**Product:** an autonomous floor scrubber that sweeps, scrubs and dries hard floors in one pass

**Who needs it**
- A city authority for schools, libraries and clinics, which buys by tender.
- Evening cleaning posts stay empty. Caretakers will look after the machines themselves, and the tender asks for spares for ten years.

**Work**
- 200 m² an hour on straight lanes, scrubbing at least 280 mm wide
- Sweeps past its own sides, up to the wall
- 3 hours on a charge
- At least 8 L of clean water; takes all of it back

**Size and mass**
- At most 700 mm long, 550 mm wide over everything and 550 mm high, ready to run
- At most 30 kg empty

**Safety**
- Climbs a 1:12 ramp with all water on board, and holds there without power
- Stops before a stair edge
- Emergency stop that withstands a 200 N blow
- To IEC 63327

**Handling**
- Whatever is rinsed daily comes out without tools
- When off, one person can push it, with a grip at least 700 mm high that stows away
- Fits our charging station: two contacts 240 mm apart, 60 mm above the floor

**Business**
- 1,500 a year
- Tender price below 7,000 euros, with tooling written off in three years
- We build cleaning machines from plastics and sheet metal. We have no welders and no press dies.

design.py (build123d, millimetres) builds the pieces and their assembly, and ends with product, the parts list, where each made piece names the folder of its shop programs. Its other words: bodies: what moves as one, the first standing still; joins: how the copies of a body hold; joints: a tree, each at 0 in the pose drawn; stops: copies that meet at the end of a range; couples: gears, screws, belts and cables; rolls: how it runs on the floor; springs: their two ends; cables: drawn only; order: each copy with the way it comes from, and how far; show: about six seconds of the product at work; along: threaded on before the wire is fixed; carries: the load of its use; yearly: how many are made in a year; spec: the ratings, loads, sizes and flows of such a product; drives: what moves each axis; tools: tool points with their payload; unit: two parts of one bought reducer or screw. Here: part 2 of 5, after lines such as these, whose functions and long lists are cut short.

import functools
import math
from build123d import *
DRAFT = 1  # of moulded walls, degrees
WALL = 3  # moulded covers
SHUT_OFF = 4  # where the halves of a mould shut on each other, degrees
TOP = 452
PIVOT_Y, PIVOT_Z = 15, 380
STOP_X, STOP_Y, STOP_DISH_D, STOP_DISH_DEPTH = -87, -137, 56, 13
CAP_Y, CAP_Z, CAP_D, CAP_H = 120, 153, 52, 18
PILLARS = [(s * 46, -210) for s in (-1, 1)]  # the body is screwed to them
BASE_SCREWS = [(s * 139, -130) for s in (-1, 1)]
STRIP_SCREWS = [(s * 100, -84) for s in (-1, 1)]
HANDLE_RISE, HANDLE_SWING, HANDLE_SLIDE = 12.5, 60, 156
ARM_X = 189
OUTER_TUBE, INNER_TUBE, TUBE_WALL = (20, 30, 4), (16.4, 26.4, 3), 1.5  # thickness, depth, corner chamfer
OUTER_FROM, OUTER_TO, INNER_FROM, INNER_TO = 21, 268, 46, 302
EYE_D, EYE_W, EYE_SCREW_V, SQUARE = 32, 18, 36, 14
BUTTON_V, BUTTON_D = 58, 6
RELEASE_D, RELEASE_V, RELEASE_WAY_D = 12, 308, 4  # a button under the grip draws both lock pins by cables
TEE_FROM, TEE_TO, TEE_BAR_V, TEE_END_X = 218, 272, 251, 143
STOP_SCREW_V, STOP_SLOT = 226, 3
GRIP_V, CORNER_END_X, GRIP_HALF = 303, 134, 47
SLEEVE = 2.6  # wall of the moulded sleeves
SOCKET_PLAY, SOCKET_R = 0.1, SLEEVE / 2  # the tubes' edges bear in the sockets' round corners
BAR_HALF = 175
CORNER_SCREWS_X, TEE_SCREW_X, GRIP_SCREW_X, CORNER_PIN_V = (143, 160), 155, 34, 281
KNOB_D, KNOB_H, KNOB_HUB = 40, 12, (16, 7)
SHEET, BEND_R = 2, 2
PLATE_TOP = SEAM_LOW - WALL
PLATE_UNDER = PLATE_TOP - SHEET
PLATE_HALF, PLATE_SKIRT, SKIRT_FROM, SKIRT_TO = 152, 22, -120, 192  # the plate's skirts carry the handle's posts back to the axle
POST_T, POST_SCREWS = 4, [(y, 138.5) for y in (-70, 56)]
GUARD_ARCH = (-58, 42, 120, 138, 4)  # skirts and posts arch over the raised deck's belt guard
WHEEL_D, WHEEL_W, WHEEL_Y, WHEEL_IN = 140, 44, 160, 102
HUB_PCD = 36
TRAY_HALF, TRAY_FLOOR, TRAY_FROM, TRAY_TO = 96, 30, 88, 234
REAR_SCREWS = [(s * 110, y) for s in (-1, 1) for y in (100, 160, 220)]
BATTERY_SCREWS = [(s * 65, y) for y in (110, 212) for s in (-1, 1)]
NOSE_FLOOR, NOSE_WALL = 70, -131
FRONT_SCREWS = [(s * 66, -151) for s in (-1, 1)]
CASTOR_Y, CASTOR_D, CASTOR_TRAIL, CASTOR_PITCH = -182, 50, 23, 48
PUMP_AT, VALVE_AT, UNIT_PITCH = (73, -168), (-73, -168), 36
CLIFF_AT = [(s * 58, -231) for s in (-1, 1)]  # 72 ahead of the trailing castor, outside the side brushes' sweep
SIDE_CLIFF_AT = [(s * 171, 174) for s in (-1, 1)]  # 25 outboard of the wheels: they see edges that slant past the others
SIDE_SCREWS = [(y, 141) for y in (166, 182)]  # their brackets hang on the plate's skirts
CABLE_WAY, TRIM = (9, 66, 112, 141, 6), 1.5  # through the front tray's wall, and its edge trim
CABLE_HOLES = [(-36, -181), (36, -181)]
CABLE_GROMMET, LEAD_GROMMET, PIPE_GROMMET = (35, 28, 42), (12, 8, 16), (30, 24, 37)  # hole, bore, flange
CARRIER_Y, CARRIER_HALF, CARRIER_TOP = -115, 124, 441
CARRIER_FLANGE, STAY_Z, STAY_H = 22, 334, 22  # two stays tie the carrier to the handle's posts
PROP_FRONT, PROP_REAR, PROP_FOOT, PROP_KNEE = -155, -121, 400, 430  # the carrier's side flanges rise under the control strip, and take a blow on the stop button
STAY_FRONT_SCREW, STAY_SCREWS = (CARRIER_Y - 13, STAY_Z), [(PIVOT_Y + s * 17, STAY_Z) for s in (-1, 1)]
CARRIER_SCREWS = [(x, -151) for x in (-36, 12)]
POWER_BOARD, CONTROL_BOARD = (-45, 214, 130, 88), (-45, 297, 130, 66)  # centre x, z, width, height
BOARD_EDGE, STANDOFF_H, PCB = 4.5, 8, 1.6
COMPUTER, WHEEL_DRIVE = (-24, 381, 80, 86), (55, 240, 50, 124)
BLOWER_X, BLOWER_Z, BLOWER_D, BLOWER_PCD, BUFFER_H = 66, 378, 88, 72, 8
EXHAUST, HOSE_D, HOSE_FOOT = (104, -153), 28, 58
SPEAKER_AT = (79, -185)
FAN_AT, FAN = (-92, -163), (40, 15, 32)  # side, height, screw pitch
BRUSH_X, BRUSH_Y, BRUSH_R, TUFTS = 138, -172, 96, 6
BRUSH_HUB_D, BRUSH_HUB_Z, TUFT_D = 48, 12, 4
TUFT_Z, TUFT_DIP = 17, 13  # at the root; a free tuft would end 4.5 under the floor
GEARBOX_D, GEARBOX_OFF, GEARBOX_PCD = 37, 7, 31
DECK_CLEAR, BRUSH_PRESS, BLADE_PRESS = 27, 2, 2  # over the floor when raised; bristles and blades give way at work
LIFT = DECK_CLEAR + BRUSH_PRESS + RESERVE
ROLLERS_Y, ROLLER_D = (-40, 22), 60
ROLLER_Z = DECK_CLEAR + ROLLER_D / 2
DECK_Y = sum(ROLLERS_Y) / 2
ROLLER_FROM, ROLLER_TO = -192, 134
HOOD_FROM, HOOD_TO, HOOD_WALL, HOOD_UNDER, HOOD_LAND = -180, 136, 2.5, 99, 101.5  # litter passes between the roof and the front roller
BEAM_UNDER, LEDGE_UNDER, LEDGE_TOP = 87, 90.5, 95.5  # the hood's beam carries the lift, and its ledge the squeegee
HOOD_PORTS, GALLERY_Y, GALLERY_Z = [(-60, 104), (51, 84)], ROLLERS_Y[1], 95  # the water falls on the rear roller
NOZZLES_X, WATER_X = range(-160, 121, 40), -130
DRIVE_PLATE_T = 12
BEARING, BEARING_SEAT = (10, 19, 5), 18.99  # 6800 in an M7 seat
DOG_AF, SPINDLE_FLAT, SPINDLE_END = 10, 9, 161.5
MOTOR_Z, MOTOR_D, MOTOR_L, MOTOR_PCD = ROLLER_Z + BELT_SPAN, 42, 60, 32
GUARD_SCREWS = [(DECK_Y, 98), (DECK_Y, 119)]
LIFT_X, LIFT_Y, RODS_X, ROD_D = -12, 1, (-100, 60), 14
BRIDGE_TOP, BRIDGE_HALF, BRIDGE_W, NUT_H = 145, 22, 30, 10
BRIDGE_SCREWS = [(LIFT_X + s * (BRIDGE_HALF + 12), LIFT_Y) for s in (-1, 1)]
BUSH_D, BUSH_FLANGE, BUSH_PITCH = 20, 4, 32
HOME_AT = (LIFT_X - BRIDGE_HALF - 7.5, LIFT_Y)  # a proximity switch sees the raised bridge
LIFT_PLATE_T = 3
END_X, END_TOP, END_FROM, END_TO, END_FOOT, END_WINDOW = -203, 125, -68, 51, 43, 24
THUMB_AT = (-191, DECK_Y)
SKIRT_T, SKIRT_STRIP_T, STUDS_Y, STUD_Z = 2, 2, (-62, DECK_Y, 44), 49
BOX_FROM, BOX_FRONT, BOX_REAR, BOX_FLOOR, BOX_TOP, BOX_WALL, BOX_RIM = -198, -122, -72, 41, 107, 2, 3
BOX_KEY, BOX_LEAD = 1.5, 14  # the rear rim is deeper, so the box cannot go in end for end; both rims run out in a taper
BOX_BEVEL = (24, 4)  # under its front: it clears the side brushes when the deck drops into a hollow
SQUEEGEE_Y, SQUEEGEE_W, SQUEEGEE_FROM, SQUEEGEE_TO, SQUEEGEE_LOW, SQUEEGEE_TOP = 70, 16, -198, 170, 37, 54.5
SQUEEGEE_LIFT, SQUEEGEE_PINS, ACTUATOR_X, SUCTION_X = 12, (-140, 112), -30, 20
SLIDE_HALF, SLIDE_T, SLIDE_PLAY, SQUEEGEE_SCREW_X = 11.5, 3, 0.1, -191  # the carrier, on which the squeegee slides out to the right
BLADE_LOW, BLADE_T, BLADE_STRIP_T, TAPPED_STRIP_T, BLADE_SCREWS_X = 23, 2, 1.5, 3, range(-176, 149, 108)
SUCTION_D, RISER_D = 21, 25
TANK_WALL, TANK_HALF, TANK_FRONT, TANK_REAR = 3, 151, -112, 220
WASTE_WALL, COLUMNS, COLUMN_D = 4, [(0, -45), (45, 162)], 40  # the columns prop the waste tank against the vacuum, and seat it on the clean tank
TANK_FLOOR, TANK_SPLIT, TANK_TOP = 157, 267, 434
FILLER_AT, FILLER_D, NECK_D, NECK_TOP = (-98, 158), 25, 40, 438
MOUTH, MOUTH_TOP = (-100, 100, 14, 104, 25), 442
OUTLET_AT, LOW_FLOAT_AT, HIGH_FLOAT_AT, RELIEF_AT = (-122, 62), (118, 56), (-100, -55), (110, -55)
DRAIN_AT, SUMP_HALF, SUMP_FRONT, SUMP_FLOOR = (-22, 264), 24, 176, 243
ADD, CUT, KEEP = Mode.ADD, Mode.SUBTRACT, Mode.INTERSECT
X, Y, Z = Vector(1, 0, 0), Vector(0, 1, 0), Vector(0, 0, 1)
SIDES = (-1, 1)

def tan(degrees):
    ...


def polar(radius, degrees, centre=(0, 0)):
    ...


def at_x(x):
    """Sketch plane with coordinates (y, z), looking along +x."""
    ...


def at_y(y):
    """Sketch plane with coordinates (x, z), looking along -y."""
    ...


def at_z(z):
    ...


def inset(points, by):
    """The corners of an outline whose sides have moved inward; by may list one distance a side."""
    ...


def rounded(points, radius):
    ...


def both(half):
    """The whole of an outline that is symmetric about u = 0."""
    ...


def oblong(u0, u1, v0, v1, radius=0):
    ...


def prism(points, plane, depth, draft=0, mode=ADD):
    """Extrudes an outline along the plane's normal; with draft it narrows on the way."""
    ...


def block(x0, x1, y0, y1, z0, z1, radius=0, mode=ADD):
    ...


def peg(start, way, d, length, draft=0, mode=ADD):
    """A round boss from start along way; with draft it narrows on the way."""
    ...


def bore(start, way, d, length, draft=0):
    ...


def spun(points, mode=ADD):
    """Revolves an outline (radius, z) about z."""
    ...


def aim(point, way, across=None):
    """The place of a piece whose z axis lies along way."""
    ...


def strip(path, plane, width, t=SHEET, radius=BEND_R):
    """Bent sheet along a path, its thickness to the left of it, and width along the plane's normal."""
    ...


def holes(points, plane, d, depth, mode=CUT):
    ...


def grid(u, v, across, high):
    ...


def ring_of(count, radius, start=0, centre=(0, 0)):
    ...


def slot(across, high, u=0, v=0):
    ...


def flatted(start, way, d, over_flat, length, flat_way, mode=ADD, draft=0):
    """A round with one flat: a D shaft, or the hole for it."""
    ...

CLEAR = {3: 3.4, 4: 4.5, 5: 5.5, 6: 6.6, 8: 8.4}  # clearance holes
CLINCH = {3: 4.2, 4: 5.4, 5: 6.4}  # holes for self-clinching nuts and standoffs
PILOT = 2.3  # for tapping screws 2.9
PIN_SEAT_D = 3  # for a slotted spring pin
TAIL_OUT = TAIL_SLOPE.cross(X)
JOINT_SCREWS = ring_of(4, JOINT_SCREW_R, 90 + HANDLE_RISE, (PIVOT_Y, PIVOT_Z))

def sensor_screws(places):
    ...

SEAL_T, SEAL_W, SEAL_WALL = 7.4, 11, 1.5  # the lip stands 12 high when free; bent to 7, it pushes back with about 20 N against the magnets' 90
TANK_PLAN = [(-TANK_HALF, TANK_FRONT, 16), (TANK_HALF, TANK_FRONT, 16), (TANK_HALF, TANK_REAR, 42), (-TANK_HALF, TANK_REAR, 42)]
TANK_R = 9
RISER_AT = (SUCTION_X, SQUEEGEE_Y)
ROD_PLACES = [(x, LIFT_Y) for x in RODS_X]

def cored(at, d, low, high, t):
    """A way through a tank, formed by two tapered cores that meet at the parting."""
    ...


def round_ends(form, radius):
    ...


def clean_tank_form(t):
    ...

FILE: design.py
def make_clean_tank():
    with BuildPart() as tank:
        add(clean_tank_form(0))
        add(clean_tank_form(TANK_WALL), mode=CUT)
        holes([FILLER_AT], at_z(NECK_TOP - 5), FILLER_D, 6)
        holes([OUTLET_AT], at_z(TANK_FLOOR - 1), 12, 5)
        holes([LOW_FLOAT_AT], at_z(TANK_FLOOR - 1), 20, 5)
    return tank.part


@functools.cache
def waste_tank_form(t):
    low, high = TANK_SPLIT + t, TANK_TOP - t
    with BuildPart() as sump:  # the drain leaves it 7 under the tank's inner floor
        prism(inset(oblong(DRAIN_AT[0] - SUMP_HALF, DRAIN_AT[0] + SUMP_HALF, SUMP_FRONT, TANK_REAR, 12), t), at_z(SUMP_FLOOR + t), 60)
        round_ends(sump, TANK_R - t)
    with BuildPart() as form:
        prism(inset(TANK_PLAN, t), at_z(low), high - low)
        cored(FILLER_AT, 60, low, high, t)
        for p in COLUMNS:
            cored(p, COLUMN_D, low, high, t)
        round_ends(form, TANK_R - t)
        add(sump.part)
        fillet(form.edges(Select.NEW), 4 + t)
        for s in SIDES:  # clears the body's rear corners and its hinge bracket
            split(bisect_by=Plane((s * 128, 186, TANK_TOP), z_dir=(s * 0.55, 0.62, 0.56)).offset(-t), keep=Keep.BOTTOM)
        split(bisect_by=Plane((0, 199, TANK_TOP), z_dir=TAIL_OUT).offset(-t), keep=Keep.BOTTOM)
        prism(inset(oblong(*MOUTH), 0.58 * t - SEAL_W - 5), at_z(high), MOUTH_TOP - TANK_TOP, 30)  # raised seat of the lid's seal
    return form.part


def make_waste_tank():
    with BuildPart() as tank:
        add(waste_tank_form(0))
        add(waste_tank_form(WASTE_WALL), mode=CUT)
        prism(oblong(*MOUTH), at_z(MOUTH_TOP - 5), 6, mode=CUT)
        holes([HIGH_FLOAT_AT, RELIEF_AT], at_z(TANK_TOP - 5), 20, 6)
        holes([RISER_AT], at_z(TANK_SPLIT - 1), PIPE_GROMMET[0], 6)
        holes([(BLOWER_X, BLOWER_Z)], at_y(TANK_FRONT + 5), 34, 6)
        holes([DRAIN_AT], at_y(TANK_REAR + 1), 20, 6)
    return tank.part


def make_lid_seal():
    """Its lip points outward, so that the vacuum presses it on its seat."""
    lip, lean = SEAL_T - SEAL_WALL, 54
    with BuildPart() as seal:
        prism(inset(oblong(*MOUTH), -SEAL_W), at_z(lip), SEAL_WALL)
        prism(inset(oblong(*MOUTH), -lip * tan(lean) - 2), at_z(0), lip, lean)
        prism(inset(oblong(*MOUTH), -lip * tan(lean)), at_z(0), lip, lean, CUT)
        prism(oblong(*MOUTH), at_z(lip), SEAL_WALL, mode=CUT)
    return seal.part


def make_tank_pad():
    with BuildPart() as pad:
        block(-20, 20, -20, 20, 0, TANK_FLOOR - PLATE_TOP, 6)
    return pad.part


def tube(d, wall, length):
    with BuildPart() as part:
        peg((0, 0, 0), Z, d, length)
        bore((0, 0, 0), Z, d - 2 * wall, length)
    return part.part


GASKET_T, GASKET_GAP = 12, 8.5  # very soft closed-cell foam: it follows the tank's wall, which the vacuum draws in
PIPE_WALL = 1.5


def make_blower_gasket():
    return tube(52, 8, GASKET_T)


RISER_FROM, RISER_TO = 138, 412
SUCTION_FROM, SUCTION_TO = 62, 184


def make_riser():
    return tube(RISER_D, PIPE_WALL, RISER_TO - RISER_FROM)


def make_suction_tube():
    return tube(SUCTION_D, PIPE_WALL, SUCTION_TO - SUCTION_FROM)


# ---------------------------------------------------------------- Chassis
LIFT_SCREWS = grid(LIFT_X, LIFT_Y, 31, 31)  # NEMA 17
LIFT_LEAD_HOLE = (LIFT_X, LIFT_Y - 39)
BUSH_SCREWS = [p for at in ROD_PLACES for p in ring_of(2, BUSH_PITCH / 2, 90, at)]
HOME_SCREWS = ring_of(2, 9, 90, HOME_AT)
FAN_SCREWS = [(FAN_AT[0] + s * FAN[2] / 2, FAN_AT[1] - s * FAN[2] / 2) for s in SIDES]
TIE_SLOTS = [(x, y) for y, xs in ((-104, (-62, -34, 24, 52)), (-40, (-74, -48, 20, 46)), (34, (-84, -56, 34, 60)), (125, (124, 140)), (180, (124, 140))) for x in xs]  # cable ties hold the harness up, clear of the deck
TRAY_TIES = [(y, z) for y, zs in ((122, (44, 70, 96)), (205, (44, 58))) for z in zs]  # and hold the leads of wheels and contacts to the inside of the rear tray
CASTOR_SCREWS = grid(0, CASTOR_Y, CASTOR_PITCH, CASTOR_PITCH)
UNIT_SCREWS = [(x, y + s * UNIT_PITCH / 2) for x, y in (PUMP_AT, VALVE_AT) for s in SIDES]
CLIFF_SCREWS = sensor_screws(CLIFF_AT)
SIDE_CLIFF_SCREWS = [p for at in SIDE_CLIFF_AT for p in ring_of(2, 9, 90, at)]
GEARBOX_SCREWS = ring_of(3, GEARBOX_PCD / 2, 180, (-GEARBOX_OFF, 0))
HUB_SCREWS = ring_of(4, HUB_PCD / 2, 45, (WHEEL_Y, WHEEL_D / 2))


def make_chassis_plate():
    flat = PLATE_HALF - SHEET - BEND_R
    with BuildPart() as plate:
        prism(both([(112, -222, 8), (flat, -164, 8), (flat, 212, 8), (128, 236, 8)]), at_z(PLATE_UNDER), SHEET)
        strip([(PLATE_HALF, PLATE_TOP - PLATE_SKIRT), (PLATE_HALF, PLATE_TOP), (-PLATE_HALF, PLATE_TOP), (-PLATE_HALF, PLATE_TOP - PLATE_SKIRT)], at_y(SKIRT_TO), SKIRT_TO - SKIRT_FROM)
        prism(oblong(CAP_Y - 12, CAP_Y + 12, PLATE_TOP - 13.5, PLATE_TOP + 5, 3), at_x(-PLATE_HALF), PLATE_HALF - flat + 3, mode=CUT)  # lets the strainer's tubes through
        prism(oblong(*GUARD_ARCH), at_x(-160), 320, mode=CUT)
        holes(POST_SCREWS, at_x(-160), CLINCH[5], 320)
        holes(SIDE_SCREWS, at_x(-160), CLINCH[4], 320)
        for points, d in ((REAR_SCREWS + FRONT_SCREWS + CARRIER_SCREWS + PILLARS, CLEAR[5]), (BASE_SCREWS, CLINCH[5]), (LIFT_SCREWS + HOME_SCREWS + FAN_SCREWS, CLEAR[3]), ([(LIFT_X, LIFT_Y)], 22.3),
                          (ROD_PLACES, BUSH_D + 0.4), (BUSH_SCREWS, CLINCH[4]), ([FAN_AT], FAN[0] - 4), ([EXHAUST], HOSE_D),
                          (CABLE_HOLES, CABLE_GROMMET[0]), ([LIFT_LEAD_HOLE], LEAD_GROMMET[0]), ([OUTLET_AT, SPEAKER_AT], 24), ([LOW_FLOAT_AT], 30), ([RISER_AT], PIPE_GROMMET[0])):
            holes(points, at_z(PLATE_UNDER), d, SHEET)
        for x, y in TIE_SLOTS:
            block(x - 2.25, x + 2.25, y - 3, y + 3, PLATE_UNDER, PLATE_TOP, 1, CUT)
    return plate.part


LIFT_SEAT = PLATE_UNDER - LIFT_PLATE_T


def make_lift_plate():
    """It spreads a knock on the deck from the guide bushes into the chassis plate."""
    with BuildPart() as plate:
        block(RODS_X[0] - 15, RODS_X[1] + 15, LIFT_Y - 24, LIFT_Y + 24, LIFT_SEAT, PLATE_UNDER, 10)
        for points, d in ((ROD_PLACES, BUSH_D + 0.4), (BUSH_SCREWS, CLEAR[4]), (LIFT_SCREWS + HOME_SCREWS, CLEAR[3]), ([(LIFT_X, LIFT_Y)], 14)):
            holes(points, at_z(LIFT_SEAT), d, LIFT_PLATE_T)
    return plate.part


def make_rear_tray():
    side = [(TRAY_HALF, TRAY_FLOOR), (TRAY_HALF, PLATE_UNDER - SHEET), (TRAY_HALF + 24, PLATE_UNDER - SHEET)]
    with BuildPart() as tray:
        strip([(-x, z) for x, z in side[::-1]] + side, at_y(TRAY_TO), TRAY_TO - TRAY_FROM)
        holes(HUB_SCREWS, at_x(-100), CLEAR[5], 200)
        holes([(WHEEL_Y, WHEEL_D / 2)], at_x(-100), 16.2, 200)
        for y, z in TRAY_TIES:
            prism(oblong(y - 3, y + 3, z - 2.25, z + 2.25, 1), at_x(-100), 200, mode=CUT)
        holes(REAR_SCREWS, at_z(PLATE_UNDER - SHEET), CLINCH[5], SHEET)
        holes(BATTERY_SCREWS, at_z(TRAY_FLOOR), CLEAR[5], SHEET)
    return tray.part


def make_front_tray():
    top = PLATE_UNDER
    with BuildPart() as tray:
        strip([(-218, NOSE_FLOOR), (NOSE_WALL, NOSE_FLOOR), (NOSE_WALL, top), (-159, top)], at_x(-156), 312)
        for x, y in CLIFF_AT:
            block(x - 16, x + 16, y - 7, -210, NOSE_FLOOR, NOSE_FLOOR + SHEET, 4)
        for s in SIDES:
            prism([(s * 123, -219), (s * 157, -162), (s * 157, -219)], at_z(NOSE_FLOOR), SHEET, mode=CUT)
            prism(oblong(s * 80, s * 170, 118, 170, 4), at_y(NOSE_WALL + 1), 40, mode=CUT)
            prism(oblong(s * CABLE_WAY[0], s * CABLE_WAY[1], *CABLE_WAY[2:]), at_y(NOSE_WALL + 1), 4, mode=CUT)
            holes([(s * BRUSH_X, BRUSH_Y)], at_z(NOSE_FLOOR), 12.3, SHEET)
            holes([(s * (BRUSH_X + u), BRUSH_Y + v) for u, v in GEARBOX_SCREWS], at_z(NOSE_FLOOR), CLEAR[3], SHEET)
        for points, d in ((CASTOR_SCREWS, CLINCH[5]), (PILLARS, CLEAR[5]), (UNIT_SCREWS, CLEAR[4]), (CLIFF_SCREWS, CLEAR[3]), (CLIFF_AT, 6), ([EXHAUST], HOSE_D)):
            holes(points, at_z(NOSE_FLOOR), d, SHEET)
        holes(FRONT_SCREWS + CARRIER_SCREWS, at_z(top - SHEET), CLINCH[5], SHEET)
    return tray.part


def make_handle_post():
    low, front, rear = PLATE_TOP - PLATE_SKIRT, POST_SCREWS[0][0] - 10, POST_SCREWS[1][0] + 10
    top = [(PIVOT_Y + u, z, r) for u, z, r in both([(32, low + 40, 20), (22, PIVOT_Z + 21, 14)])]
    with BuildPart() as post:
        prism([(front, low + 17, 6), (front, low, 5), (rear, low, 5), (rear, low + 17, 6), *top], at_x(0), POST_T)
        prism(oblong(*GUARD_ARCH), at_x(0), POST_T, mode=CUT)
        holes(POST_SCREWS, at_x(0), CLEAR[5], POST_T)
        holes(JOINT_SCREWS + STAY_SCREWS, at_x(0), 4, POST_T)  # M4
        prism(slot(22, 146, PIVOT_Y, 250), at_x(0), POST_T, mode=CUT)
    return post.part


def make_stay():
    """The left one; turned over, it is the right one."""
    inner, outer, knee = CARRIER_HALF + SHEET, PLATE_HALF + POST_T + SHEET, CARRIER_Y - SHEET
    with BuildPart() as stay:
        strip([(inner, CARRIER_Y - CARRIER_FLANGE), (inner, knee), (outer, knee), (outer, STAY_SCREWS[1][0] + 9)], at_z(STAY_Z - STAY_H / 2), STAY_H)
        holes([STAY_FRONT_SCREW], at_x(CARRIER_HALF), CLEAR[4], SHEET)
        for p in STAY_SCREWS:
            prism(slot(8, CLEAR[4], *p), at_x(outer - SHEET), SHEET, mode=CUT)
    return stay.part


def make_sensor_bracket():
    """The left one; turned round, it is the right one."""
    (x, y), wall, foot = SIDE_CLIFF_AT[1], PLATE_HALF + SHEET, NOSE_FLOOR + SHEET
    with BuildPart() as bracket:
        strip([(x + 7, foot), (wall, foot), (wall, PLATE_TOP - 5)], at_y(y + 15), 30)
        holes(SIDE_SCREWS, at_x(PLATE_HALF), CLEAR[4], SHEET)
        for points, d in ((SIDE_CLIFF_SCREWS[2:], CLEAR[3]), (SIDE_CLIFF_AT[1:], 6)):
            holes(points, at_z(NOSE_FLOOR), d, SHEET)
    return bracket.part


def board_holes(board):
    return grid(board[0], board[1], board[2] - 2 * BOARD_EDGE, board[3] - 2 * BOARD_EDGE)


STANDOFFS = board_holes(POWER_BOARD) + board_holes(CONTROL_BOARD)
CASE_SCREWS = [(x, z + s * (high / 2 - 6)) for x, z, _, high in (COMPUTER, WHEEL_DRIVE) for s in SIDES]
BUFFERS = ring_of(3, BLOWER_PCD / 2, 90, (BLOWER_X, BLOWER_Z))
CARRIER_FACE = CARRIER_Y - SHEET


def make_board_carrier():
    flat = CARRIER_HALF - SHEET - BEND_R
    with BuildPart() as carrier:
        strip([(-159, PLATE_TOP), (CARRIER_Y, PLATE_TOP), (CARRIER_Y, CARRIER_TOP - SHEET), (-76, CARRIER_TOP - SHEET)], at_x(-flat), 2 * flat)
        strip([(CARRIER_HALF, CARRIER_Y - CARRIER_FLANGE), (CARRIER_HALF, CARRIER_Y), (-CARRIER_HALF, CARRIER_Y), (-CARRIER_HALF, CARRIER_Y - CARRIER_FLANGE)], at_z(PLATE_TOP + 14), 255)
        for s in SIDES:
            prism([(PROP_REAR, PROP_FOOT), (CARRIER_Y - CARRIER_FLANGE, PROP_FOOT), (PROP_FRONT, PROP_KNEE, 5), (PROP_FRONT, TOP - WALL, 2), (PROP_REAR, TOP - WALL, 2)], at_x(s * CARRIER_HALF), -s * SHEET)
            prism(oblong(s * 54, s * 140, 140, PLATE_TOP + 10, 2), at_y(CARRIER_Y + 1), 50, mode=CUT)
        block(STOP_X - 22, STOP_X + 22, CARRIER_Y - 5, CARRIER_Y + 10, CARRIER_TOP - 14, CARRIER_TOP + 1, mode=CUT)  # clears the stop button's dish
        for x, y in CARRIER_SCREWS:  # slots: the carrier is pushed home on the blower's gasket
            prism(oblong(x - CLEAR[5] / 2, x + CLEAR[5] / 2, y - 4.5, y + 4.5, 2.5), at_z(PLATE_TOP), SHEET, mode=CUT)
        holes(STRIP_SCREWS, at_z(CARRIER_TOP - SHEET), CLINCH[4], SHEET)
        holes([STAY_FRONT_SCREW], at_x(-CARRIER_HALF), CLINCH[4], 2 * CARRIER_HALF)
        for points, d in ((STANDOFFS, CLINCH[3]), (CASE_SCREWS + BUFFERS, CLEAR[4]), ([(BLOWER_X, BLOWER_Z)], 56)):
            holes(points, at_y(CARRIER_Y), d, SHEET)
    return carrier.part


# ---------------------------------------------------------------- Side brushes
BRUSH_SEAT = NOSE_FLOOR + SHEET - 21  # the end of the motor's shaft
TUFT_ROOT, TUFT_TIP = 11, (5, 1.99)


def tuft_plane(k):
    out = Vector(*polar(1, 360 / TUFTS * k - 90))
    return Plane(out * TUFT_ROOT + Z * TUFT_Z, Z.cross(out), out - Z * tan(TUFT_DIP))


def make_brush_hub():
    r, top = BRUSH_HUB_D / 2, BRUSH_SEAT + 11
    with BuildPart() as hub:
        spun([(0, top), (5.6, top), (7.2, 23, 2), (r - 0.6, 20, 3), (r, BRUSH_HUB_Z), (r - 2.2, BRUSH_HUB_Z), (r - 2.6, 17.8), (4.7, 19.4), (3.6, BRUSH_SEAT - 2.5), (0, BRUSH_SEAT - 2.5)])
        for k in range(TUFTS):  # a saddle for each tuft
            plane = tuft_plane(k)
            prism(oblong(8.5, r - 1.5, -3.9, 3.9), Plane((0, 0, 19.5), (*polar(1, 360 / TUFTS * k - 90), 0), Z), BRUSH_HUB_Z - 19.5, DRAFT)
            prism([(-2.3, -9), (2.3, -9), (2.05, 2.05, 2), (-2.05, 2.05, 2)], plane, 16, mode=CUT)
        flatted((0, 0, BRUSH_SEAT), Z, 6.05, 5.55, 11, X, CUT, -0.55)
        bore((0, 0, BRUSH_SEAT - 3), Z, CLEAR[3], 3)
    return hub.part


# ---------------------------------------------------------------- Deck
DRIVE_FACE = HOOD_TO + DRIVE_PLATE_T
RAIL_LOW, RAIL_HIGH, KEY_LOW = BOX_TOP - BOX_RIM, BOX_TOP + 3, BOX_TOP - BOX_RIM - BOX_KEY
ACTUATOR_SCREWS = [(ACTUATOR_X + s * 15, SQUEEGEE_Y) for s in SIDES]
MOTOR_SCREWS = [p for y in ROLLERS_Y for p in ring_of(3, MOTOR_PCD / 2, -90, (y, MOTOR_Z))]
SQUEEGEE_BUSH = (7, 10, 10)  # bore, diameter, length; the 6 mm pins have room to tilt, and for the carrier's swelling
PIN_PLACES = [(x, SQUEEGEE_Y) for x in SQUEEGEE_PINS]
GALLERY = [(GALLERY_Y, GALLERY_Z)]


def hood_section():
    """The beam's sloping front turns the litter forward, over the front roller and into the box."""
    w, under, land, g, edge = HOOD_WALL, HOOD_UNDER, HOOD_LAND, GALLERY_Y, SQUEEGEE_Y + 15
    front, rear = BOX_FRONT - BOX_RIM - 0.5, BOX_REAR + BOX_RIM + 0.5
    over = [(front - w, RAIL_HIGH + w, 2), (rear + w, RAIL_HIGH + w, 2), (rear + w, 108, 1), (-56, 108, 3), (-56, land, 1), (55, land, 2), (55, LEDGE_TOP, 1), (edge, LEDGE_TOP, 1)]
    below = [(edge, LEDGE_UNDER, 1), (55, LEDGE_UNDER, 1), (55, 70, 1), (55 - w, 70, 1), (55 - w, 80, 1), (47, 80, 2), (47, 88, 2), (55 - w, 88, 1), (55 - w, under, 1),
             (g + 5, under, 1), (g + 5, GALLERY_Z - 5, 4), (g - 5, GALLERY_Z - 5, 4), (g - 5, under, 1),
             (LIFT_Y + 6, under, 1), (LIFT_Y + 6, BEAM_UNDER, 1), (LIFT_Y - 6, BEAM_UNDER, 1), (LIFT_Y - 6 - under + BEAM_UNDER, under, 8),
             (BOX_REAR + 0.5, under, 1), (BOX_REAR + 0.5, KEY_LOW), (rear, KEY_LOW), (rear, RAIL_HIGH),
             (front, RAIL_HIGH), (front, RAIL_LOW), (BOX_FRONT - 0.5, RAIL_LOW), (BOX_FRONT - 0.5, RAIL_LOW - w), (front - w, RAIL_LOW - w, 2)]
    return over + below


HOOD_THREAD = 14


def make_hood():
    with BuildPart() as hood:
        prism(hood_section(), at_x(HOOD_FROM), HOOD_TO - HOOD_FROM)
        for points, core, thread in ((HOOD_PORTS, 3.3, 4), (GALLERY, 5, 6)):  # screw ports, and the water gallery that the end screws plug
            holes(points, at_x(HOOD_FROM), core, HOOD_TO - HOOD_FROM)
            holes(points, at_x(HOOD_FROM), thread, HOOD_THREAD)
            holes(points, at_x(HOOD_TO - HOOD_THREAD), thread, HOOD_THREAD)
        holes([(x, GALLERY_Y) for x in NOZZLES_X], at_z(GALLERY_Z - 6), 1, 6)
        holes([(WATER_X, GALLERY_Y)], at_z(GALLERY_Z), 5, HOOD_LAND - GALLERY_Z)  # M5
        for points, d in ((BRIDGE_SCREWS, CLEAR[5]), (ROD_PLACES, CLEAR[6])):  # with the rollers drawn, the deck comes off from below
            holes(points, at_z(BEAM_UNDER - 1), d, HOOD_LAND - BEAM_UNDER + 1)
        for points, d in ((ACTUATOR_SCREWS, 3), ([(ACTUATOR_X, SQUEEGEE_Y)], 9), (PIN_PLACES, SQUEEGEE_BUSH[1]), ([RISER_AT], 23)):
            holes(points, at_z(LEDGE_UNDER), d, LEDGE_TOP - LEDGE_UNDER)
    return hood.part


DRIVE_PLATE = [(-66, 42, 14), (48, 42, 14), (58, 92, 8), (45, 139, 12), (-63, 139, 12), (-70, 108, 6), (-106, 108, 6), (-106, 84, 6), (-72, 84, 6)]
MAGNET_AT, MAGNET = (-97, 96), (10, 3)
DRIVE_SINK = 4.5


def make_drive_plate():
    with BuildPart() as plate:
        prism(DRIVE_PLATE, at_x(HOOD_TO), DRIVE_PLATE_T)
        seats = [(y, ROLLER_Z) for y in ROLLERS_Y]
        holes(seats, at_x(HOOD_TO), 16, DRIVE_PLATE_T)
        holes(seats, at_x(HOOD_TO), BEARING_SEAT, BEARING[2])
        holes(seats, at_x(DRIVE_FACE - BEARING[2]), BEARING_SEAT, BEARING[2])
        holes([(y, MOTOR_Z) for y in ROLLERS_Y], at_x(HOOD_TO), 20, DRIVE_PLATE_T)
        for points, d, head, sink in ((MOTOR_SCREWS, CLEAR[3], 6.5, DRIVE_SINK), (HOOD_PORTS, CLEAR[4], 8, DRIVE_SINK), (GALLERY, CLEAR[6], 11, 6.5)):
            holes(points, at_x(HOOD_TO), d, DRIVE_PLATE_T)
            holes(points, at_x(DRIVE_FACE - sink), head, sink)
        holes(GUARD_SCREWS, at_x(HOOD_TO), 4, DRIVE_PLATE_T)  # M4
        holes([MAGNET_AT], at_x(HOOD_TO), MAGNET[0] + 0.1, MAGNET[1])
    return plate.part


DOG_L, DOG_NOSE, SPINDLE_THREAD = 24, (5, 8), 9  # its nose, 5 across and 8 long, finds the roller's socket
SPINDLE_L, SPINDLE_SEAT = SPINDLE_END - HOOD_TO, DRIVE_PLATE_T + 0.5
DOG_D = 13.5


def make_spindle():
    """z = 0 is the shoulder that meets the inner bearing."""
    r, back = BEARING[0] / 2, HOOD_TO - ROLLER_TO + DOG_L
    with BuildPart() as spindle:
        spun([(0, -back), (DOG_NOSE[0] / 2, -back), (DOG_D / 2, DOG_NOSE[1] - back), (DOG_D / 2, -0.5), (6.25, 0), (r, 0), (r, SPINDLE_L - 0.5), (r - 0.5, SPINDLE_L), (0, SPINDLE_L)])
        for s in SIDES:  # the dog's two flats
            block(s * DOG_AF / 2, s * 10, -10, 10, -back, DOG_L - back, mode=CUT)
        block(SPINDLE_FLAT - r, 10, -10, 10, SPINDLE_SEAT + 1, SPINDLE_L, mode=CUT)
        bore((0, 0, SPINDLE_L), -Z, 4, SPINDLE_THREAD)  # M4
        bore((0, 0, SPINDLE_L), -Z, 3.3, SPINDLE_THREAD + 3)
    return spindle.part


GUARD = [(-64, 35, 22), (46, 35, 22), (46, 75, 20), (37, 135.5, 12), (-55, 135.5, 12), (-64, 75, 20)]
GUARD_H, GUARD_WALL = 21, 2


def make_belt_guard():
    with BuildPart() as guard:
        prism(GUARD, at_x(DRIVE_FACE), GUARD_H, 1.5)
        fillet(guard.edges().group_by(Axis.X)[-1], 1.5 * GUARD_WALL)
        with BuildPart(mode=CUT) as room:
            prism(inset(GUARD, GUARD_WALL), at_x(DRIVE_FACE), GUARD_H - GUARD_WALL, 1.5)
            for p in GUARD_SCREWS:  # screw wells
                bore((DRIVE_FACE, *p), X, 12.5, GUARD_H - 1, -DRAFT)
            fillet(room.edges().group_by(Axis.X)[-1], GUARD_WALL / 2)
        for p in GUARD_SCREWS:
            bore((DRIVE_FACE + GUARD_WALL, *p), X, 8.6, GUARD_H, -DRAFT)
        holes(GUARD_SCREWS, at_x(DRIVE_FACE), CLEAR[4], GUARD_WALL)
    return guard.part


# The deck hangs on the lift's nut only while it is carried. At work the nut runs on down, and the deck floats on its own weight:
# about 45 N, of which the squeegee's springs take 13 and the rollers the rest
NUT_TOP = BRIDGE_TOP - SHEET
DECK_FLOAT = NUT_TOP - NUT_H - HOOD_LAND


def make_bridge():
    """Its top lies loose on the lift's nut, and its sides keep the nut from turning."""
    half = [(BRIDGE_HALF, BRIDGE_TOP), (BRIDGE_HALF, HOOD_LAND + SHEET), (BRIDGE_HALF + 20, HOOD_LAND + SHEET)]
    with BuildPart() as bridge:
        strip([(LIFT_X + u, z) for u, z in half[::-1] + [(-u, z) for u, z in half]], at_y(LIFT_Y + BRIDGE_W / 2), BRIDGE_W)
        holes(BRIDGE_SCREWS, at_z(HOOD_LAND), CLINCH[5], SHEET)
        holes([(LIFT_X, LIFT_Y)], at_z(NUT_TOP), 10, SHEET)
    return bridge.part


BUSH_BORE, ROD_PLAY = ROD_D + 0.02, 0.1
BUSH_UP, BUSH_DOWN = PLATE_TOP + 1 - LIFT_SEAT, LIFT_SEAT - HOOD_LAND


def make_guide_bush(reamed=True):
    """Its flange lies under the lift plate at z = 0. Its two ends stop the deck."""
    with BuildPart() as bush:
        prism(slot(BUSH_D + 4, BUSH_PITCH + 11), at_z(0), -BUSH_FLANGE, DRAFT)
        peg((0, 0, 0), Z, BUSH_D, BUSH_UP, 0.55)
        peg((0, 0, 0), -Z, BUSH_D, BUSH_DOWN, 0.55)
        bore((0, 0, -BUSH_DOWN), Z, *((BUSH_BORE, BUSH_UP + BUSH_DOWN) if reamed else (BUSH_BORE - 0.4, BUSH_UP + BUSH_DOWN, 0.55)))
        holes(ring_of(2, BUSH_PITCH / 2, 90), at_z(-BUSH_FLANGE), CLEAR[4], BUSH_FLANGE)
    return bush.part

ROD_L, ROD_THREAD = BUSH_DOWN + BUSH_UP + LIFT, 13
ROD_TOP, ROD_WASHER = HOOD_LAND + ROD_L, (18, 1.6)


def make_guide_rod():
    """It stands on the hood at z = 0; a washer on its top ends the deck's travel."""
    r = (ROD_D - ROD_PLAY) / 2
    with BuildPart() as rod:
        spun([(0, 0), (r - 0.3, 0), (r, 0.3), (r, ROD_L - 0.5), (r - 0.5, ROD_L), (0, ROD_L)])
        for z, way in ((0, Z), (ROD_L, -Z)):
            bore((0, 0, z), way, 6, ROD_THREAD)  # M6
            bore((0, 0, z), way, 5, ROD_THREAD + 4)
    return rod.part


FRAME_T = 4
FRAME_TOP = END_TOP - SHEET


def make_deck_frame():
    with BuildPart() as frame:
        strip([(HOOD_FROM, 73), (HOOD_FROM, FRAME_TOP), (END_X + 4.5, FRAME_TOP)], at_y(58), 58 - END_FROM, FRAME_T, FRAME_T)
        holes([(y, ROLLER_Z) for y in ROLLERS_Y], at_x(HOOD_FROM - FRAME_T), ROLLER_D + 4, FRAME_T)
        block(HOOD_FROM - 5, HOOD_FROM, END_FROM, ROLLERS_Y[0], ROLLER_Z, 86, mode=CUT)
        holes(HOOD_PORTS, at_x(HOOD_FROM - FRAME_T), CLEAR[4], FRAME_T)
        holes(GALLERY, at_x(HOOD_FROM - FRAME_T), CLEAR[6], FRAME_T)
        holes([THUMB_AT], at_z(FRAME_TOP - FRAME_T), 4, FRAME_T)  # M4
    return frame.part


END_WINDOWS = [(y, ROLLER_Z) for y in ROLLERS_Y]
STUDS = [(y, STUD_Z) for y in STUDS_Y]


def make_end_plate():
    with BuildPart() as plate:
        strip([(END_X + 19, END_TOP), (END_X, END_TOP), (END_X, END_FOOT - 2)], at_y(END_TO), END_TO - END_FROM)
        prism([(END_TO, 88), (74, 88, 2), (74, 100, 2), (END_TO, END_TOP - SHEET - BEND_R)], at_x(END_X), SHEET)  # wing over the squeegee
        holes(END_WINDOWS, at_x(END_X), END_WINDOW, SHEET)
        holes(STUDS, at_x(END_X), CLEAR[3], SHEET)
        holes([THUMB_AT], at_z(FRAME_TOP), CLEAR[4], SHEET)
        for y in (DECK_Y - 32, DECK_Y + 32):
            block(END_X + 9, END_X + 25, y - 13, y + 13, FRAME_TOP, END_TOP, 2, CUT)
    return plate.part


def skirt_layer(low, t, hole):
    with BuildPart() as layer:
        prism(oblong(END_FROM, END_TO, low, ROLLER_Z - 1, 1.5), at_x(0), t)
        holes(END_WINDOWS, at_x(0), END_WINDOW, t)
        holes(STUDS, at_x(0), hole, t)
    return layer.part


def make_skirt():
    return skirt_layer(DECK_CLEAR + BRUSH_PRESS, SKIRT_T, CLEAR[3])


def make_skirt_strip():
    return skirt_layer(END_FOOT - 2, SKIRT_STRIP_T, 3)


CORE_LEAD = 6  # a cone at each end of the roller leads it on to its bearing and its dog
IDLER_SEAT = ROLLER_FROM + CORE_LEAD
IDLER_SHOULDER, IDLER_T = IDLER_SEAT - END_X - SHEET, 2.2
IDLER_TIP = IDLER_SHOULDER + BEARING[2] - 0.2


def make_idler_bar():
    """The skirt's nuts clamp it to the inside of the end plate; its two hubs show in the windows, and carry the rollers' bearings."""
    r, face, seat = END_WINDOW / 2 - 0.15, END_X + SHEET, BEARING[0] / 2 - 0.01
    with BuildPart(mode=Mode.PRIVATE) as hub:
        spun([(r - 2, -SHEET), (r, -SHEET), (r, 0), (r + 0.3, 0), (r, 7), (6.4, 7), (6.2, IDLER_SHOULDER), (seat, IDLER_SHOULDER), (seat, IDLER_TIP - 0.4), (seat - 0.4, IDLER_TIP),
              (2.5, IDLER_TIP), (2.5, IDLER_TIP - 7.6), (0, IDLER_TIP - 7.6), (0, IDLER_TIP - 9.8), (3.6, IDLER_TIP - 9.8), (3.8, 4.6), (r - 2.3, 4.6)])
    with BuildPart() as bar:
        prism(oblong(END_FROM, END_TO, END_FOOT, ROLLER_Z + 15, 3), at_x(face), IDLER_T)
        holes(END_WINDOWS, at_x(face), 2 * r - 2, IDLER_T)
        add([aim((face, y, z), X, Y) * hub.part for y, z in END_WINDOWS])
        holes(STUDS, at_x(face), CLEAR[3], IDLER_T)
    return bar.part


BOX_PLAN = (BOX_FROM, HOOD_TO, BOX_FRONT, BOX_REAR, 3)
BOX_MOUTH = (-172, 116, 68, 97, 4)


def box_rims(outer_end):
    front, rear = BOX_FRONT - BOX_RIM, BOX_REAR + BOX_RIM
    return [(outer_end, front, 1), (HOOD_TO - BOX_LEAD, front), (HOOD_TO, BOX_FRONT), (HOOD_TO, BOX_REAR), (HOOD_TO - BOX_LEAD, rear), (outer_end, rear, 1)]


def box_bevel(t):
    run, rise = BOX_BEVEL
    prism([(BOX_FRONT, BOX_FLOOR + t + rise), (BOX_FRONT + run, BOX_FLOOR + t), (BOX_FRONT, BOX_FLOOR + t)], at_x(BOX_FROM - 2), HOOD_TO - BOX_FROM + 2, mode=CUT)


def box_inside(mode):
    with BuildPart() as room:
        prism(inset(oblong(*BOX_PLAN[:4]), BOX_WALL), at_z(BOX_TOP), BOX_FLOOR + BOX_WALL - BOX_TOP, 0.6)
        box_bevel(BOX_WALL)
        fillet(room.edges().filter_by_position(Axis.Z, BOX_FLOOR, BOX_TOP - 1), BOX_WALL / 2)
    add(room.part, mode=mode)


def catch_seat(mode, reach=1):
    half, top = 6.2, 12
    prism(both([(half, -half, 6), (half + (half + top) * tan(SHUT_OFF), top)]), Plane((HOOD_TO - 0.6, *MAGNET_AT), Y, X), reach, mode=mode)


def make_dust_box():
    high = BOX_TOP - BOX_FLOOR
    with BuildPart() as box:
        prism(box_rims(BOX_FROM), at_z(RAIL_LOW), BOX_TOP - RAIL_LOW)
        prism([(HOOD_TO - BOX_LEAD, RAIL_LOW), (HOOD_TO, RAIL_LOW), (HOOD_TO, RAIL_LOW + 2)], at_y(BOX_REAR + 10), 70, mode=CUT)
        prism([(BOX_FROM + 3, RAIL_LOW), (BOX_FROM + 3.2, KEY_LOW), (HOOD_TO - 2 * BOX_LEAD, KEY_LOW), (HOOD_TO - BOX_LEAD, RAIL_LOW)], at_y(BOX_REAR + BOX_RIM), BOX_RIM + 1)
        prism(oblong(*BOX_PLAN), at_z(BOX_TOP), -high, 0.6)
        fillet(box.edges(Select.NEW).filter_by(Axis.X).sort_by(SortBy.LENGTH)[-2:], BOX_WALL / 4)
        box_inside(CUT)
        for y in range(BOX_FRONT + 9, BOX_REAR - 8, 8):  # finger ribs on the outer end
            prism(oblong(BOX_FROM - 1.6, BOX_FROM + 1.8, y - 1.3, y + 1.3), at_z(BOX_TOP), 2 - high, 0.6)
        box_bevel(0)
        catch_seat(CUT)
        holes([(x, BOX_REAR - 12) for x in NOZZLES_X], at_z(BOX_FLOOR), 3, BOX_WALL)  # water drains back to the floor
        prism(oblong(*BOX_MOUTH), at_y(BOX_REAR + 1), 5, mode=CUT)
    return box.part


def make_dust_box_lid():
    with BuildPart() as lid:
        prism(box_rims(BOX_FROM - 4.2), at_z(BOX_TOP), 2.2)
        prism(oblong(BOX_FROM - 4.2, BOX_FROM - 2, BOX_FRONT - 2, BOX_REAR + 2), at_z(BOX_TOP), -9, DRAFT)  # apron over the outer end
        prism(inset(oblong(*BOX_PLAN), BOX_WALL + 0.15), at_z(BOX_TOP), -6, DRAFT)
        prism(inset(oblong(*BOX_PLAN), BOX_WALL + 1.6), at_z(BOX_TOP - 6), 6, DRAFT, CUT)
        prism(oblong(BOX_FROM + 1, BOX_FROM + 3, BOX_FRONT + 6, BOX_REAR - 6), at_z(BOX_TOP + 2), 2.6)  # finger bar
        block(BOX_FROM + 6, BOX_FROM + 16, BOX_FRONT + 12, BOX_REAR - 12, BOX_TOP + 1.4, BOX_TOP + 3, 3, CUT)
    return lid.part


CATCH_T = 0.5


def make_catch_plate():
    with BuildPart() as plate:
        peg((0, 0, 0), Z, 12, CATCH_T)
    return plate.part


# Two springs press the squeegee's carrier down; the actuator only lifts it, by a washer inside its tower
PIN_L = 30
PIN_SEAT = LEDGE_TOP + 2 - PIN_L
SQUEEGEE_WALL, SQUEEGEE_WEB, PORT_D = 1.8, 2.5, 12
THUMB_L, POINT_L, POINT_HOLE, POINT_DEPTH = 8, 1.5, 3, 1  # the squeegee screw's cone point wedges in a hole, and presses the squeegee's lips on the carrier
SQUEEGEE_ROOF = SQUEEGEE_TOP - SQUEEGEE_WEB
BLADE_Z, BLADE_TOP = SQUEEGEE_LOW + 7, SQUEEGEE_ROOF - 0.5
SLIDE_UNDER = SQUEEGEE_TOP + SLIDE_PLAY
SLIDE_TOP, SCREW_SEAT = SLIDE_UNDER + SLIDE_T, SLIDE_UNDER + 6
SPRING_WIRE, SPRING_D, SPRING_COILS, SPRING_FREE, SPRING_L = 1, 15, 8, 45, LEDGE_UNDER - SLIDE_TOP  # each stands round a boss of the carrier and a bush of the ledge
TOWER_TOP = LEDGE_UNDER - SQUEEGEE_LIFT
ROD_END = TOWER_TOP - 3
SQUEEGEE_PORTS = ring_of(2, PORT_D / 2 + 1, 0, RISER_AT)
END_BLOCK_T = 10


def squeegee_section():
    """The suction channel between the blades, and above it the slot for the carrier."""
    half, inner, side, lip = SQUEEGEE_W / 2, SQUEEGEE_W / 2 - SQUEEGEE_WALL, SLIDE_HALF + 0.3, SLIDE_TOP + SLIDE_PLAY
    right = [(inner, SQUEEGEE_ROOF, 0), (inner, SQUEEGEE_LOW, 0.5), (half, SQUEEGEE_LOW, 0.5), (half, SQUEEGEE_ROOF, 0.4), (side + 2, SQUEEGEE_ROOF, 1), (side + 2, lip + 2, 1),
             (side - 2.2, lip + 2, 0.5), (side - 2.2, lip, 0.5), (side, lip, 0), (side, SQUEEGEE_TOP, 0)]
    return [(SQUEEGEE_Y + u, z, r) for u, z, r in both(right)]


def make_squeegee():
    with BuildPart() as bar:
        prism(squeegee_section(), at_x(SQUEEGEE_FROM), SQUEEGEE_TO - SQUEEGEE_FROM)
        holes(SQUEEGEE_PORTS, at_z(SQUEEGEE_ROOF), PORT_D, SQUEEGEE_WEB)
        holes([(SQUEEGEE_SCREW_X, SQUEEGEE_Y)], at_z(SQUEEGEE_ROOF), POINT_HOLE, SQUEEGEE_WEB)  # takes the point of the squeegee screw
        holes([(x, BLADE_Z) for x in BLADE_SCREWS_X], at_y(SQUEEGEE_Y + 10), CLEAR[3], 20)
    return bar.part


def make_squeegee_carrier():
    half = [(SQUEEGEE_FROM, SLIDE_HALF - 3), (SQUEEGEE_FROM + 12, SLIDE_HALF), (SQUEEGEE_TO + 3, SLIDE_HALF)]
    with BuildPart() as bar:
        prism([(x, SQUEEGEE_Y + v) for v, x in both([(v, x) for x, v in half])], at_z(SLIDE_UNDER), SLIDE_T)
        prism(oblong(SQUEEGEE_TO, SQUEEGEE_TO + 3, SQUEEGEE_Y - SLIDE_HALF - 2, SQUEEGEE_Y + SLIDE_HALF + 2), at_z(SLIDE_UNDER), 6, DRAFT)  # stop
        prism(slot(31, 18.4, *RISER_AT), at_z(SLIDE_TOP), SUCTION_FROM - SLIDE_TOP, DRAFT)  # gathers both ports
        peg((*RISER_AT, SUCTION_FROM), Z, SUCTION_D - 2 * PIPE_WALL - 0.05, 10, 0.55)
        prism(slot(26.5, 13, *RISER_AT), at_z(SLIDE_UNDER), SUCTION_FROM - 2 - SLIDE_UNDER, DRAFT, CUT)
        bore((*RISER_AT, SLIDE_UNDER), Z, 14.4, SUCTION_FROM + 10 - SLIDE_UNDER, 0.55)
        for p in PIN_PLACES:
            peg((*p, SLIDE_TOP), Z, 12, PIN_SEAT - SLIDE_TOP, DRAFT)
            bore((*p, PIN_SEAT), -Z, 6, 8)
            bore((*p, PIN_SEAT - 8), -Z, 5.6, 2.2, 0.6)
        peg((ACTUATOR_X, SQUEEGEE_Y, SLIDE_TOP), Z, 18.4, TOWER_TOP - SLIDE_TOP, 0.6)
        bore((ACTUATOR_X, SQUEEGEE_Y, SLIDE_UNDER), Z, 14, ROD_END - SLIDE_UNDER, 0.6)
        bore((ACTUATOR_X, SQUEEGEE_Y, ROD_END), Z, 7, TOWER_TOP - ROD_END)
        peg((SQUEEGEE_SCREW_X, SQUEEGEE_Y, SLIDE_TOP), Z, 10, SCREW_SEAT - SLIDE_TOP, DRAFT)
        bore((SQUEEGEE_SCREW_X, SQUEEGEE_Y, SLIDE_UNDER), Z, 5, SCREW_SEAT - SLIDE_UNDER)
    return bar.part


def make_squeegee_spring():
    return tube(SPRING_D, SPRING_WIRE, SPRING_L)


def make_end_block():
    """It shuts one end of the channel, down to the floor."""
    inner, half = SQUEEGEE_W / 2 - SQUEEGEE_WALL, SQUEEGEE_W / 2
    with BuildPart() as end:
        prism(both([(half, BLADE_LOW + 1), (half, SQUEEGEE_LOW), (inner, SQUEEGEE_LOW), (inner, SQUEEGEE_ROOF)]), at_x(0), END_BLOCK_T)
    return end.part


def blade_layer(low, t, hole, notches=()):
    with BuildPart() as layer:
        prism(oblong(SQUEEGEE_FROM, SQUEEGEE_TO, low, BLADE_TOP), at_y(0), t)
        holes([(x, BLADE_Z) for x in BLADE_SCREWS_X], at_y(0), hole, t)
        for x in notches:
            prism(oblong(x - 2, x + 2, low - 2, low + BLADE_PRESS + 4, 1.5), at_y(0), t, mode=CUT)
    return layer.part


def make_front_blade():
    return blade_layer(BLADE_LOW, BLADE_T, CLEAR[3], range(SQUEEGEE_FROM + 24, SQUEEGEE_TO, 30))


def make_rear_blade():
    return blade_layer(BLADE_LOW, BLADE_T, CLEAR[3])


def make_blade_strip():
    return blade_layer(SQUEEGEE_LOW, BLADE_STRIP_T, CLEAR[3])


def make_tapped_strip():
    return blade_layer(SQUEEGEE_LOW, TAPPED_STRIP_T, 3)  # M3


# ---------------------------------------------------------------- Handle: x across, y along the arms from the pivot; each piece is the left one
def octagon(size, grow=0, u=0, v=0, ridge=0):
    """A tube's section; a ridge along its flat sides gives a mould its draft."""
    a, b, c = size[0] / 2 + grow, size[1] / 2 + grow, size[2] + 0.59 * grow
    half = [(a - c, -b), (a, c - b), *([(a + ridge, 0)] if ridge else []), (a, b - c), (a - c, b)]
    return [(u + p, v + q) for p, q in both(half)]


def bar_section(v, grow=0, ridge=0):
    return [(v + q, p) for p, q in octagon(INNER_TUBE, grow, ridge=ridge)]


def arm_tube(size, start, end):
    prism(octagon(size), at_y(end), end - start)
    prism(octagon(size, -TUBE_WALL), at_y(end), end - start, mode=CUT)


def make_outer_tube():
    with BuildPart() as part:
        arm_tube(OUTER_TUBE, OUTER_FROM, OUTER_TO)
        holes([(0, BUTTON_V), (0, BUTTON_V + HANDLE_SLIDE)], at_z(-20), BUTTON_D + 0.2, 40)
        holes([(0, EYE_SCREW_V)], at_z(-20), 3.2, 40)
        holes([(STOP_SCREW_V, 0)], at_x(-12), PILOT, 5)
    return part.part


STOP_TRACK = slot(HANDLE_SLIDE + STOP_SLOT + 1, STOP_SLOT + 1, STOP_SCREW_V - HANDLE_SLIDE / 2 + 0.5)  # the stop screw runs in it


def make_inner_tube():
    with BuildPart() as part:
        arm_tube(INNER_TUBE, INNER_FROM, INNER_TO)
        holes([(0, BUTTON_V)], at_z(-20), BUTTON_D + 2, 40)
        holes([(0, CORNER_PIN_V)], at_z(-20), 3.1, 40)
        prism(STOP_TRACK, at_x(-12), 6, mode=CUT)
    return part.part


GRIP_SCREWS_X = [s * x for s in SIDES for x in (*CORNER_SCREWS_X, GRIP_SCREW_X)]
TEE_SCREWS_X = [s * TEE_SCREW_X for s in SIDES]


def cross_tube(screws, buttons=()):
    with BuildPart() as part:
        prism(bar_section(0), at_x(-BAR_HALF), 2 * BAR_HALF)
        prism(bar_section(0, -TUBE_WALL), at_x(-BAR_HALF), 2 * BAR_HALF, mode=CUT)
        holes([(x, 0) for x in screws], at_y(-8), PILOT, 8)
        for x in buttons:
            bore((x, 0, 0), -Z, RELEASE_D, INNER_TUBE[0])
    return part.part


def make_grip_tube():
    return cross_tube(GRIP_SCREWS_X, [0])


def make_brace_tube():
    return cross_tube(TEE_SCREWS_X)


BAR_SEAT = INNER_TUBE[1] / 2 + SLEEVE + 0.2  # where the screws on the cross tubes bear


def bar_screws(xs, v):
    holes([(x, 0) for x in xs], at_y(v - 8), 3.1, 12)


CORNER_FLOOR_X, TEE_FLOOR_X, FLOOR_R = 178.5, 176.2, 1.2  # the cross tubes end short of their sockets' round floors
BRANCH_R = 0.8  # where a cross tube's socket leaves the sleeve


def bar_socket(v, end, mode=CUT, floor=TEE_FLOOR_X):
    with BuildPart(mode=Mode.PRIVATE) as socket:
        prism(rounded(bar_section(v, SOCKET_PLAY), SOCKET_R), at_x(floor - ARM_X), end - floor - 1, -0.55)
        fillet(socket.edges().group_by(Axis.X)[-1], FLOOR_R)
    add(socket.part, mode=mode)


def tee_socket(mode):
    prism(rounded(octagon(OUTER_TUBE, SOCKET_PLAY), SOCKET_R), at_y(OUTER_TO), OUTER_TO - TEE_FROM, -0.55, mode)


def make_tee():
    with BuildPart() as tee:
        for end in (TEE_FROM, TEE_TO):
            prism(octagon(OUTER_TUBE, SLEEVE + 0.3), at_y(TEE_BAR_V), TEE_BAR_V - end, 0.6)
        prism(bar_section(TEE_BAR_V, SLEEVE + 0.2, 0.3), at_x(TEE_END_X - ARM_X), ARM_X - TEE_END_X)
        fillet(tee.edges(Select.NEW), BRANCH_R)
        tee_socket(CUT)
        prism(rounded(octagon(INNER_TUBE, 0.15), SOCKET_R / 2), at_y(TEE_TO), TEE_TO - OUTER_TO, -0.55, CUT)
        bar_socket(TEE_BAR_V, TEE_END_X)
        bar_screws([TEE_SCREW_X - ARM_X], TEE_BAR_V)
        holes([(STOP_SCREW_V, 0)], at_x(-15), 3.1, 8)
    return tee.part


def release_way(mode):
    peg((CORNER_FLOOR_X - ARM_X - 1, RELEASE_V, 0), X, RELEASE_WAY_D, 5, 1, mode)


def make_corner(drilled=True):
    back = GRIP_V + INNER_TUBE[1] / 2 + SLEEVE + 0.2
    side = INNER_TUBE[0] / 2 + SLEEVE + 0.3
    plan = [(-80, TEE_TO - 1), (side + 0.1, TEE_TO - 1), (side + 0.1, GRIP_V), (side - 5, back - 3.5, 11), (side - 20, back), (-80, back)]
    taper = [(v, w) for w, v in both([(20, TEE_TO - 5), (20, GRIP_V - 6), (4, back + 5)])]
    with BuildPart() as corner:
        for end in (TEE_TO, back):
            prism(octagon(INNER_TUBE, SLEEVE + 0.3), at_y(GRIP_V), GRIP_V - end, 0.6)
        prism(taper, at_x(-20), 40, mode=KEEP)
        prism(bar_section(GRIP_V, SLEEVE + 0.2, 0.3), at_x(CORNER_END_X - ARM_X), ARM_X - CORNER_END_X)
        prism(plan, at_z(-20), 40, mode=KEEP)
        prism(rounded(octagon(INNER_TUBE, SOCKET_PLAY), SOCKET_R), at_y(INNER_TO), INNER_TO - TEE_TO, -0.55, CUT)
        with BuildPart(mode=Mode.PRIVATE) as pocket:  # cores out the bend
            prism(octagon(INNER_TUBE, -0.6), at_y(INNER_TO), INNER_TO - back, DRAFT)
            prism(inset(plan, SLEEVE + 0.3), at_z(-20), 40, mode=KEEP)
            prism(inset(taper, SLEEVE), at_x(-20), 40, mode=KEEP)
            fillet(pocket.edges().filter_by_position(Axis.Y, INNER_TO + 0.1, back), FLOOR_R)
        add(pocket.part, mode=CUT)
        bar_socket(GRIP_V, CORNER_END_X, CUT, CORNER_FLOOR_X)
        release_way(CUT)
        bar_screws([x - ARM_X for x in CORNER_SCREWS_X], GRIP_V)
        if drilled:
            holes([(0, CORNER_PIN_V)], at_z(-20), PIN_SEAT_D, 40)
    return corner.part


def grip_bore(s, mode):
    prism(bar_section(0, 0.1), at_x(0), s * GRIP_HALF, -0.55, mode)


def make_grip():
    with BuildPart() as grip:
        for s in SIDES:
            prism(bar_section(0, SLEEVE + 0.3), at_x(0), s * GRIP_HALF, 0.55)
        for s in SIDES:
            grip_bore(s, CUT)
        bar_screws([s * GRIP_SCREW_X for s in SIDES], 0)
        bore((0, 0, 0), -Z, RELEASE_D + 0.5, INNER_TUBE[0])
    return grip.part


def make_eye(drilled=True):
    half, plug = EYE_W / 2, OUTER_TUBE[0] / 2 - TUBE_WALL - 0.1
    high = OUTER_TUBE[1] / 2 - TUBE_WALL - 0.1
    with BuildPart() as eye:
        for s in SIDES:
            prism([(-EYE_D / 2, -EYE_D / 2, 15.5), (OUTER_FROM, -EYE_D / 2, 2), (OUTER_FROM, EYE_D / 2, 2), (-EYE_D / 2, EYE_D / 2, 15.5)], at_x(0), s * half, DRAFT)
        prism([(q, p) for p, q in octagon((2 * high - 0.2, 2 * plug, 3.2), ridge=0.1)], at_y(INNER_FROM - 2), INNER_FROM - OUTER_FROM - 1)
        for s in SIDES:  # cored from both sides
            for v0, v1 in ((OUTER_FROM + 2, EYE_SCREW_V - 3), (EYE_SCREW_V + 3, INNER_FROM + 2)):
                prism(oblong(v0, v1, 3.4 - high, high - 3.4, 1), at_x(s * 1.5), s * half, -DRAFT, CUT)
            prism(oblong(11.5, OUTER_FROM - 2.5, -11, 11, 1.5), at_x(s * 1.5), s * half, -DRAFT, CUT)
        prism(oblong(-SQUARE / 2 - 0.1, SQUARE / 2 + 0.1, -SQUARE / 2 - 0.1, SQUARE / 2 + 0.1, 1), at_x(-1), 1 - half, -0.55, CUT)
        bore((half - KNOB_HUB[1], 0, 0), X, KNOB_HUB[0] + 0.4, KNOB_HUB[1], -DRAFT)
        bore((-half, 0, 0), X, CLEAR[8], EYE_W)
        if drilled:
            holes([(0, EYE_SCREW_V)], at_z(-20), PILOT, 40)
    return eye.part


KNOB_THREAD = 11


def make_knob():
    """z = 0 is the end of its hub."""
    r, hub, top = KNOB_D / 2, KNOB_HUB[1] + 0.5, KNOB_HUB[1] + KNOB_H
    with BuildPart() as knob:
        spun([(0, 0), (KNOB_HUB[0] / 2 - 0.5, 0), (KNOB_HUB[0] / 2, 0.5), (KNOB_HUB[0] / 2, hub), (r - 0.5, hub), (r, hub + 0.5), (r, top - 1), (r - 1, top), (0, top)])
        bore((0, 0, 0), Z, 8, KNOB_THREAD)  # M8
        bore((0, 0, 0), Z, 6.8, KNOB_THREAD + 3)
    return knob.part


# ---------------------------------------------------------------- Circuit boards
VOLTS = 25.6
POWER_SOCKETS = {"valve": (-48, -37), "right brush": (-37, -37), "left brush": (-26, -37), "pump": (-15, -37), "switch": (12, -33), "battery": (42, -33), "charge": (56, -18), "wheel drive": (50, 10),
                 "stop": (-47, 37), "computer": (-35, 37), "fan": (-24, 37), "link": (-5, 37), "enable": (12, 37.5), "rear roller": (23, 34), "front roller": (35, 34), "blower": (48, 32)}
CONTROL_SOCKETS = {**{name: (10 * k - 50, -28) for k, name in enumerate(("speaker", "flank range", "right range", "right cliff", "bumper", "sonar", "nose range", "left cliff", "left range", "low float", "battery"))},
                   "link": (-5, -19), "lift": (-45, 28), "squeegee": (-30, 28), "high float": (-16, 28), "computer": (-4, 28), "lights": (8, 28), "touch": (22, 28), "can": (36, 28),
                   "rear cliff": (-27, -19), "deck home": (48, 28), "squeegee home": (52, 16)}
LIGHT_SOCKET = (0, 369)


def plain_board(board):
    with BuildPart() as part:
        block(-board[2] / 2, board[2] / 2, -board[3] / 2, board[3] / 2, 0, PCB)
        holes(board_holes((0, 0, *board[2:])), at_z(0), 3.2, PCB)
    return part.part


def make_power_board():
    return plain_board(POWER_BOARD)


def make_control_board():
    return plain_board(CONTROL_BOARD)


LIGHT_BOARD = [(13, 245), (13, 378), (101, 378), (101, 399)]  # its left half
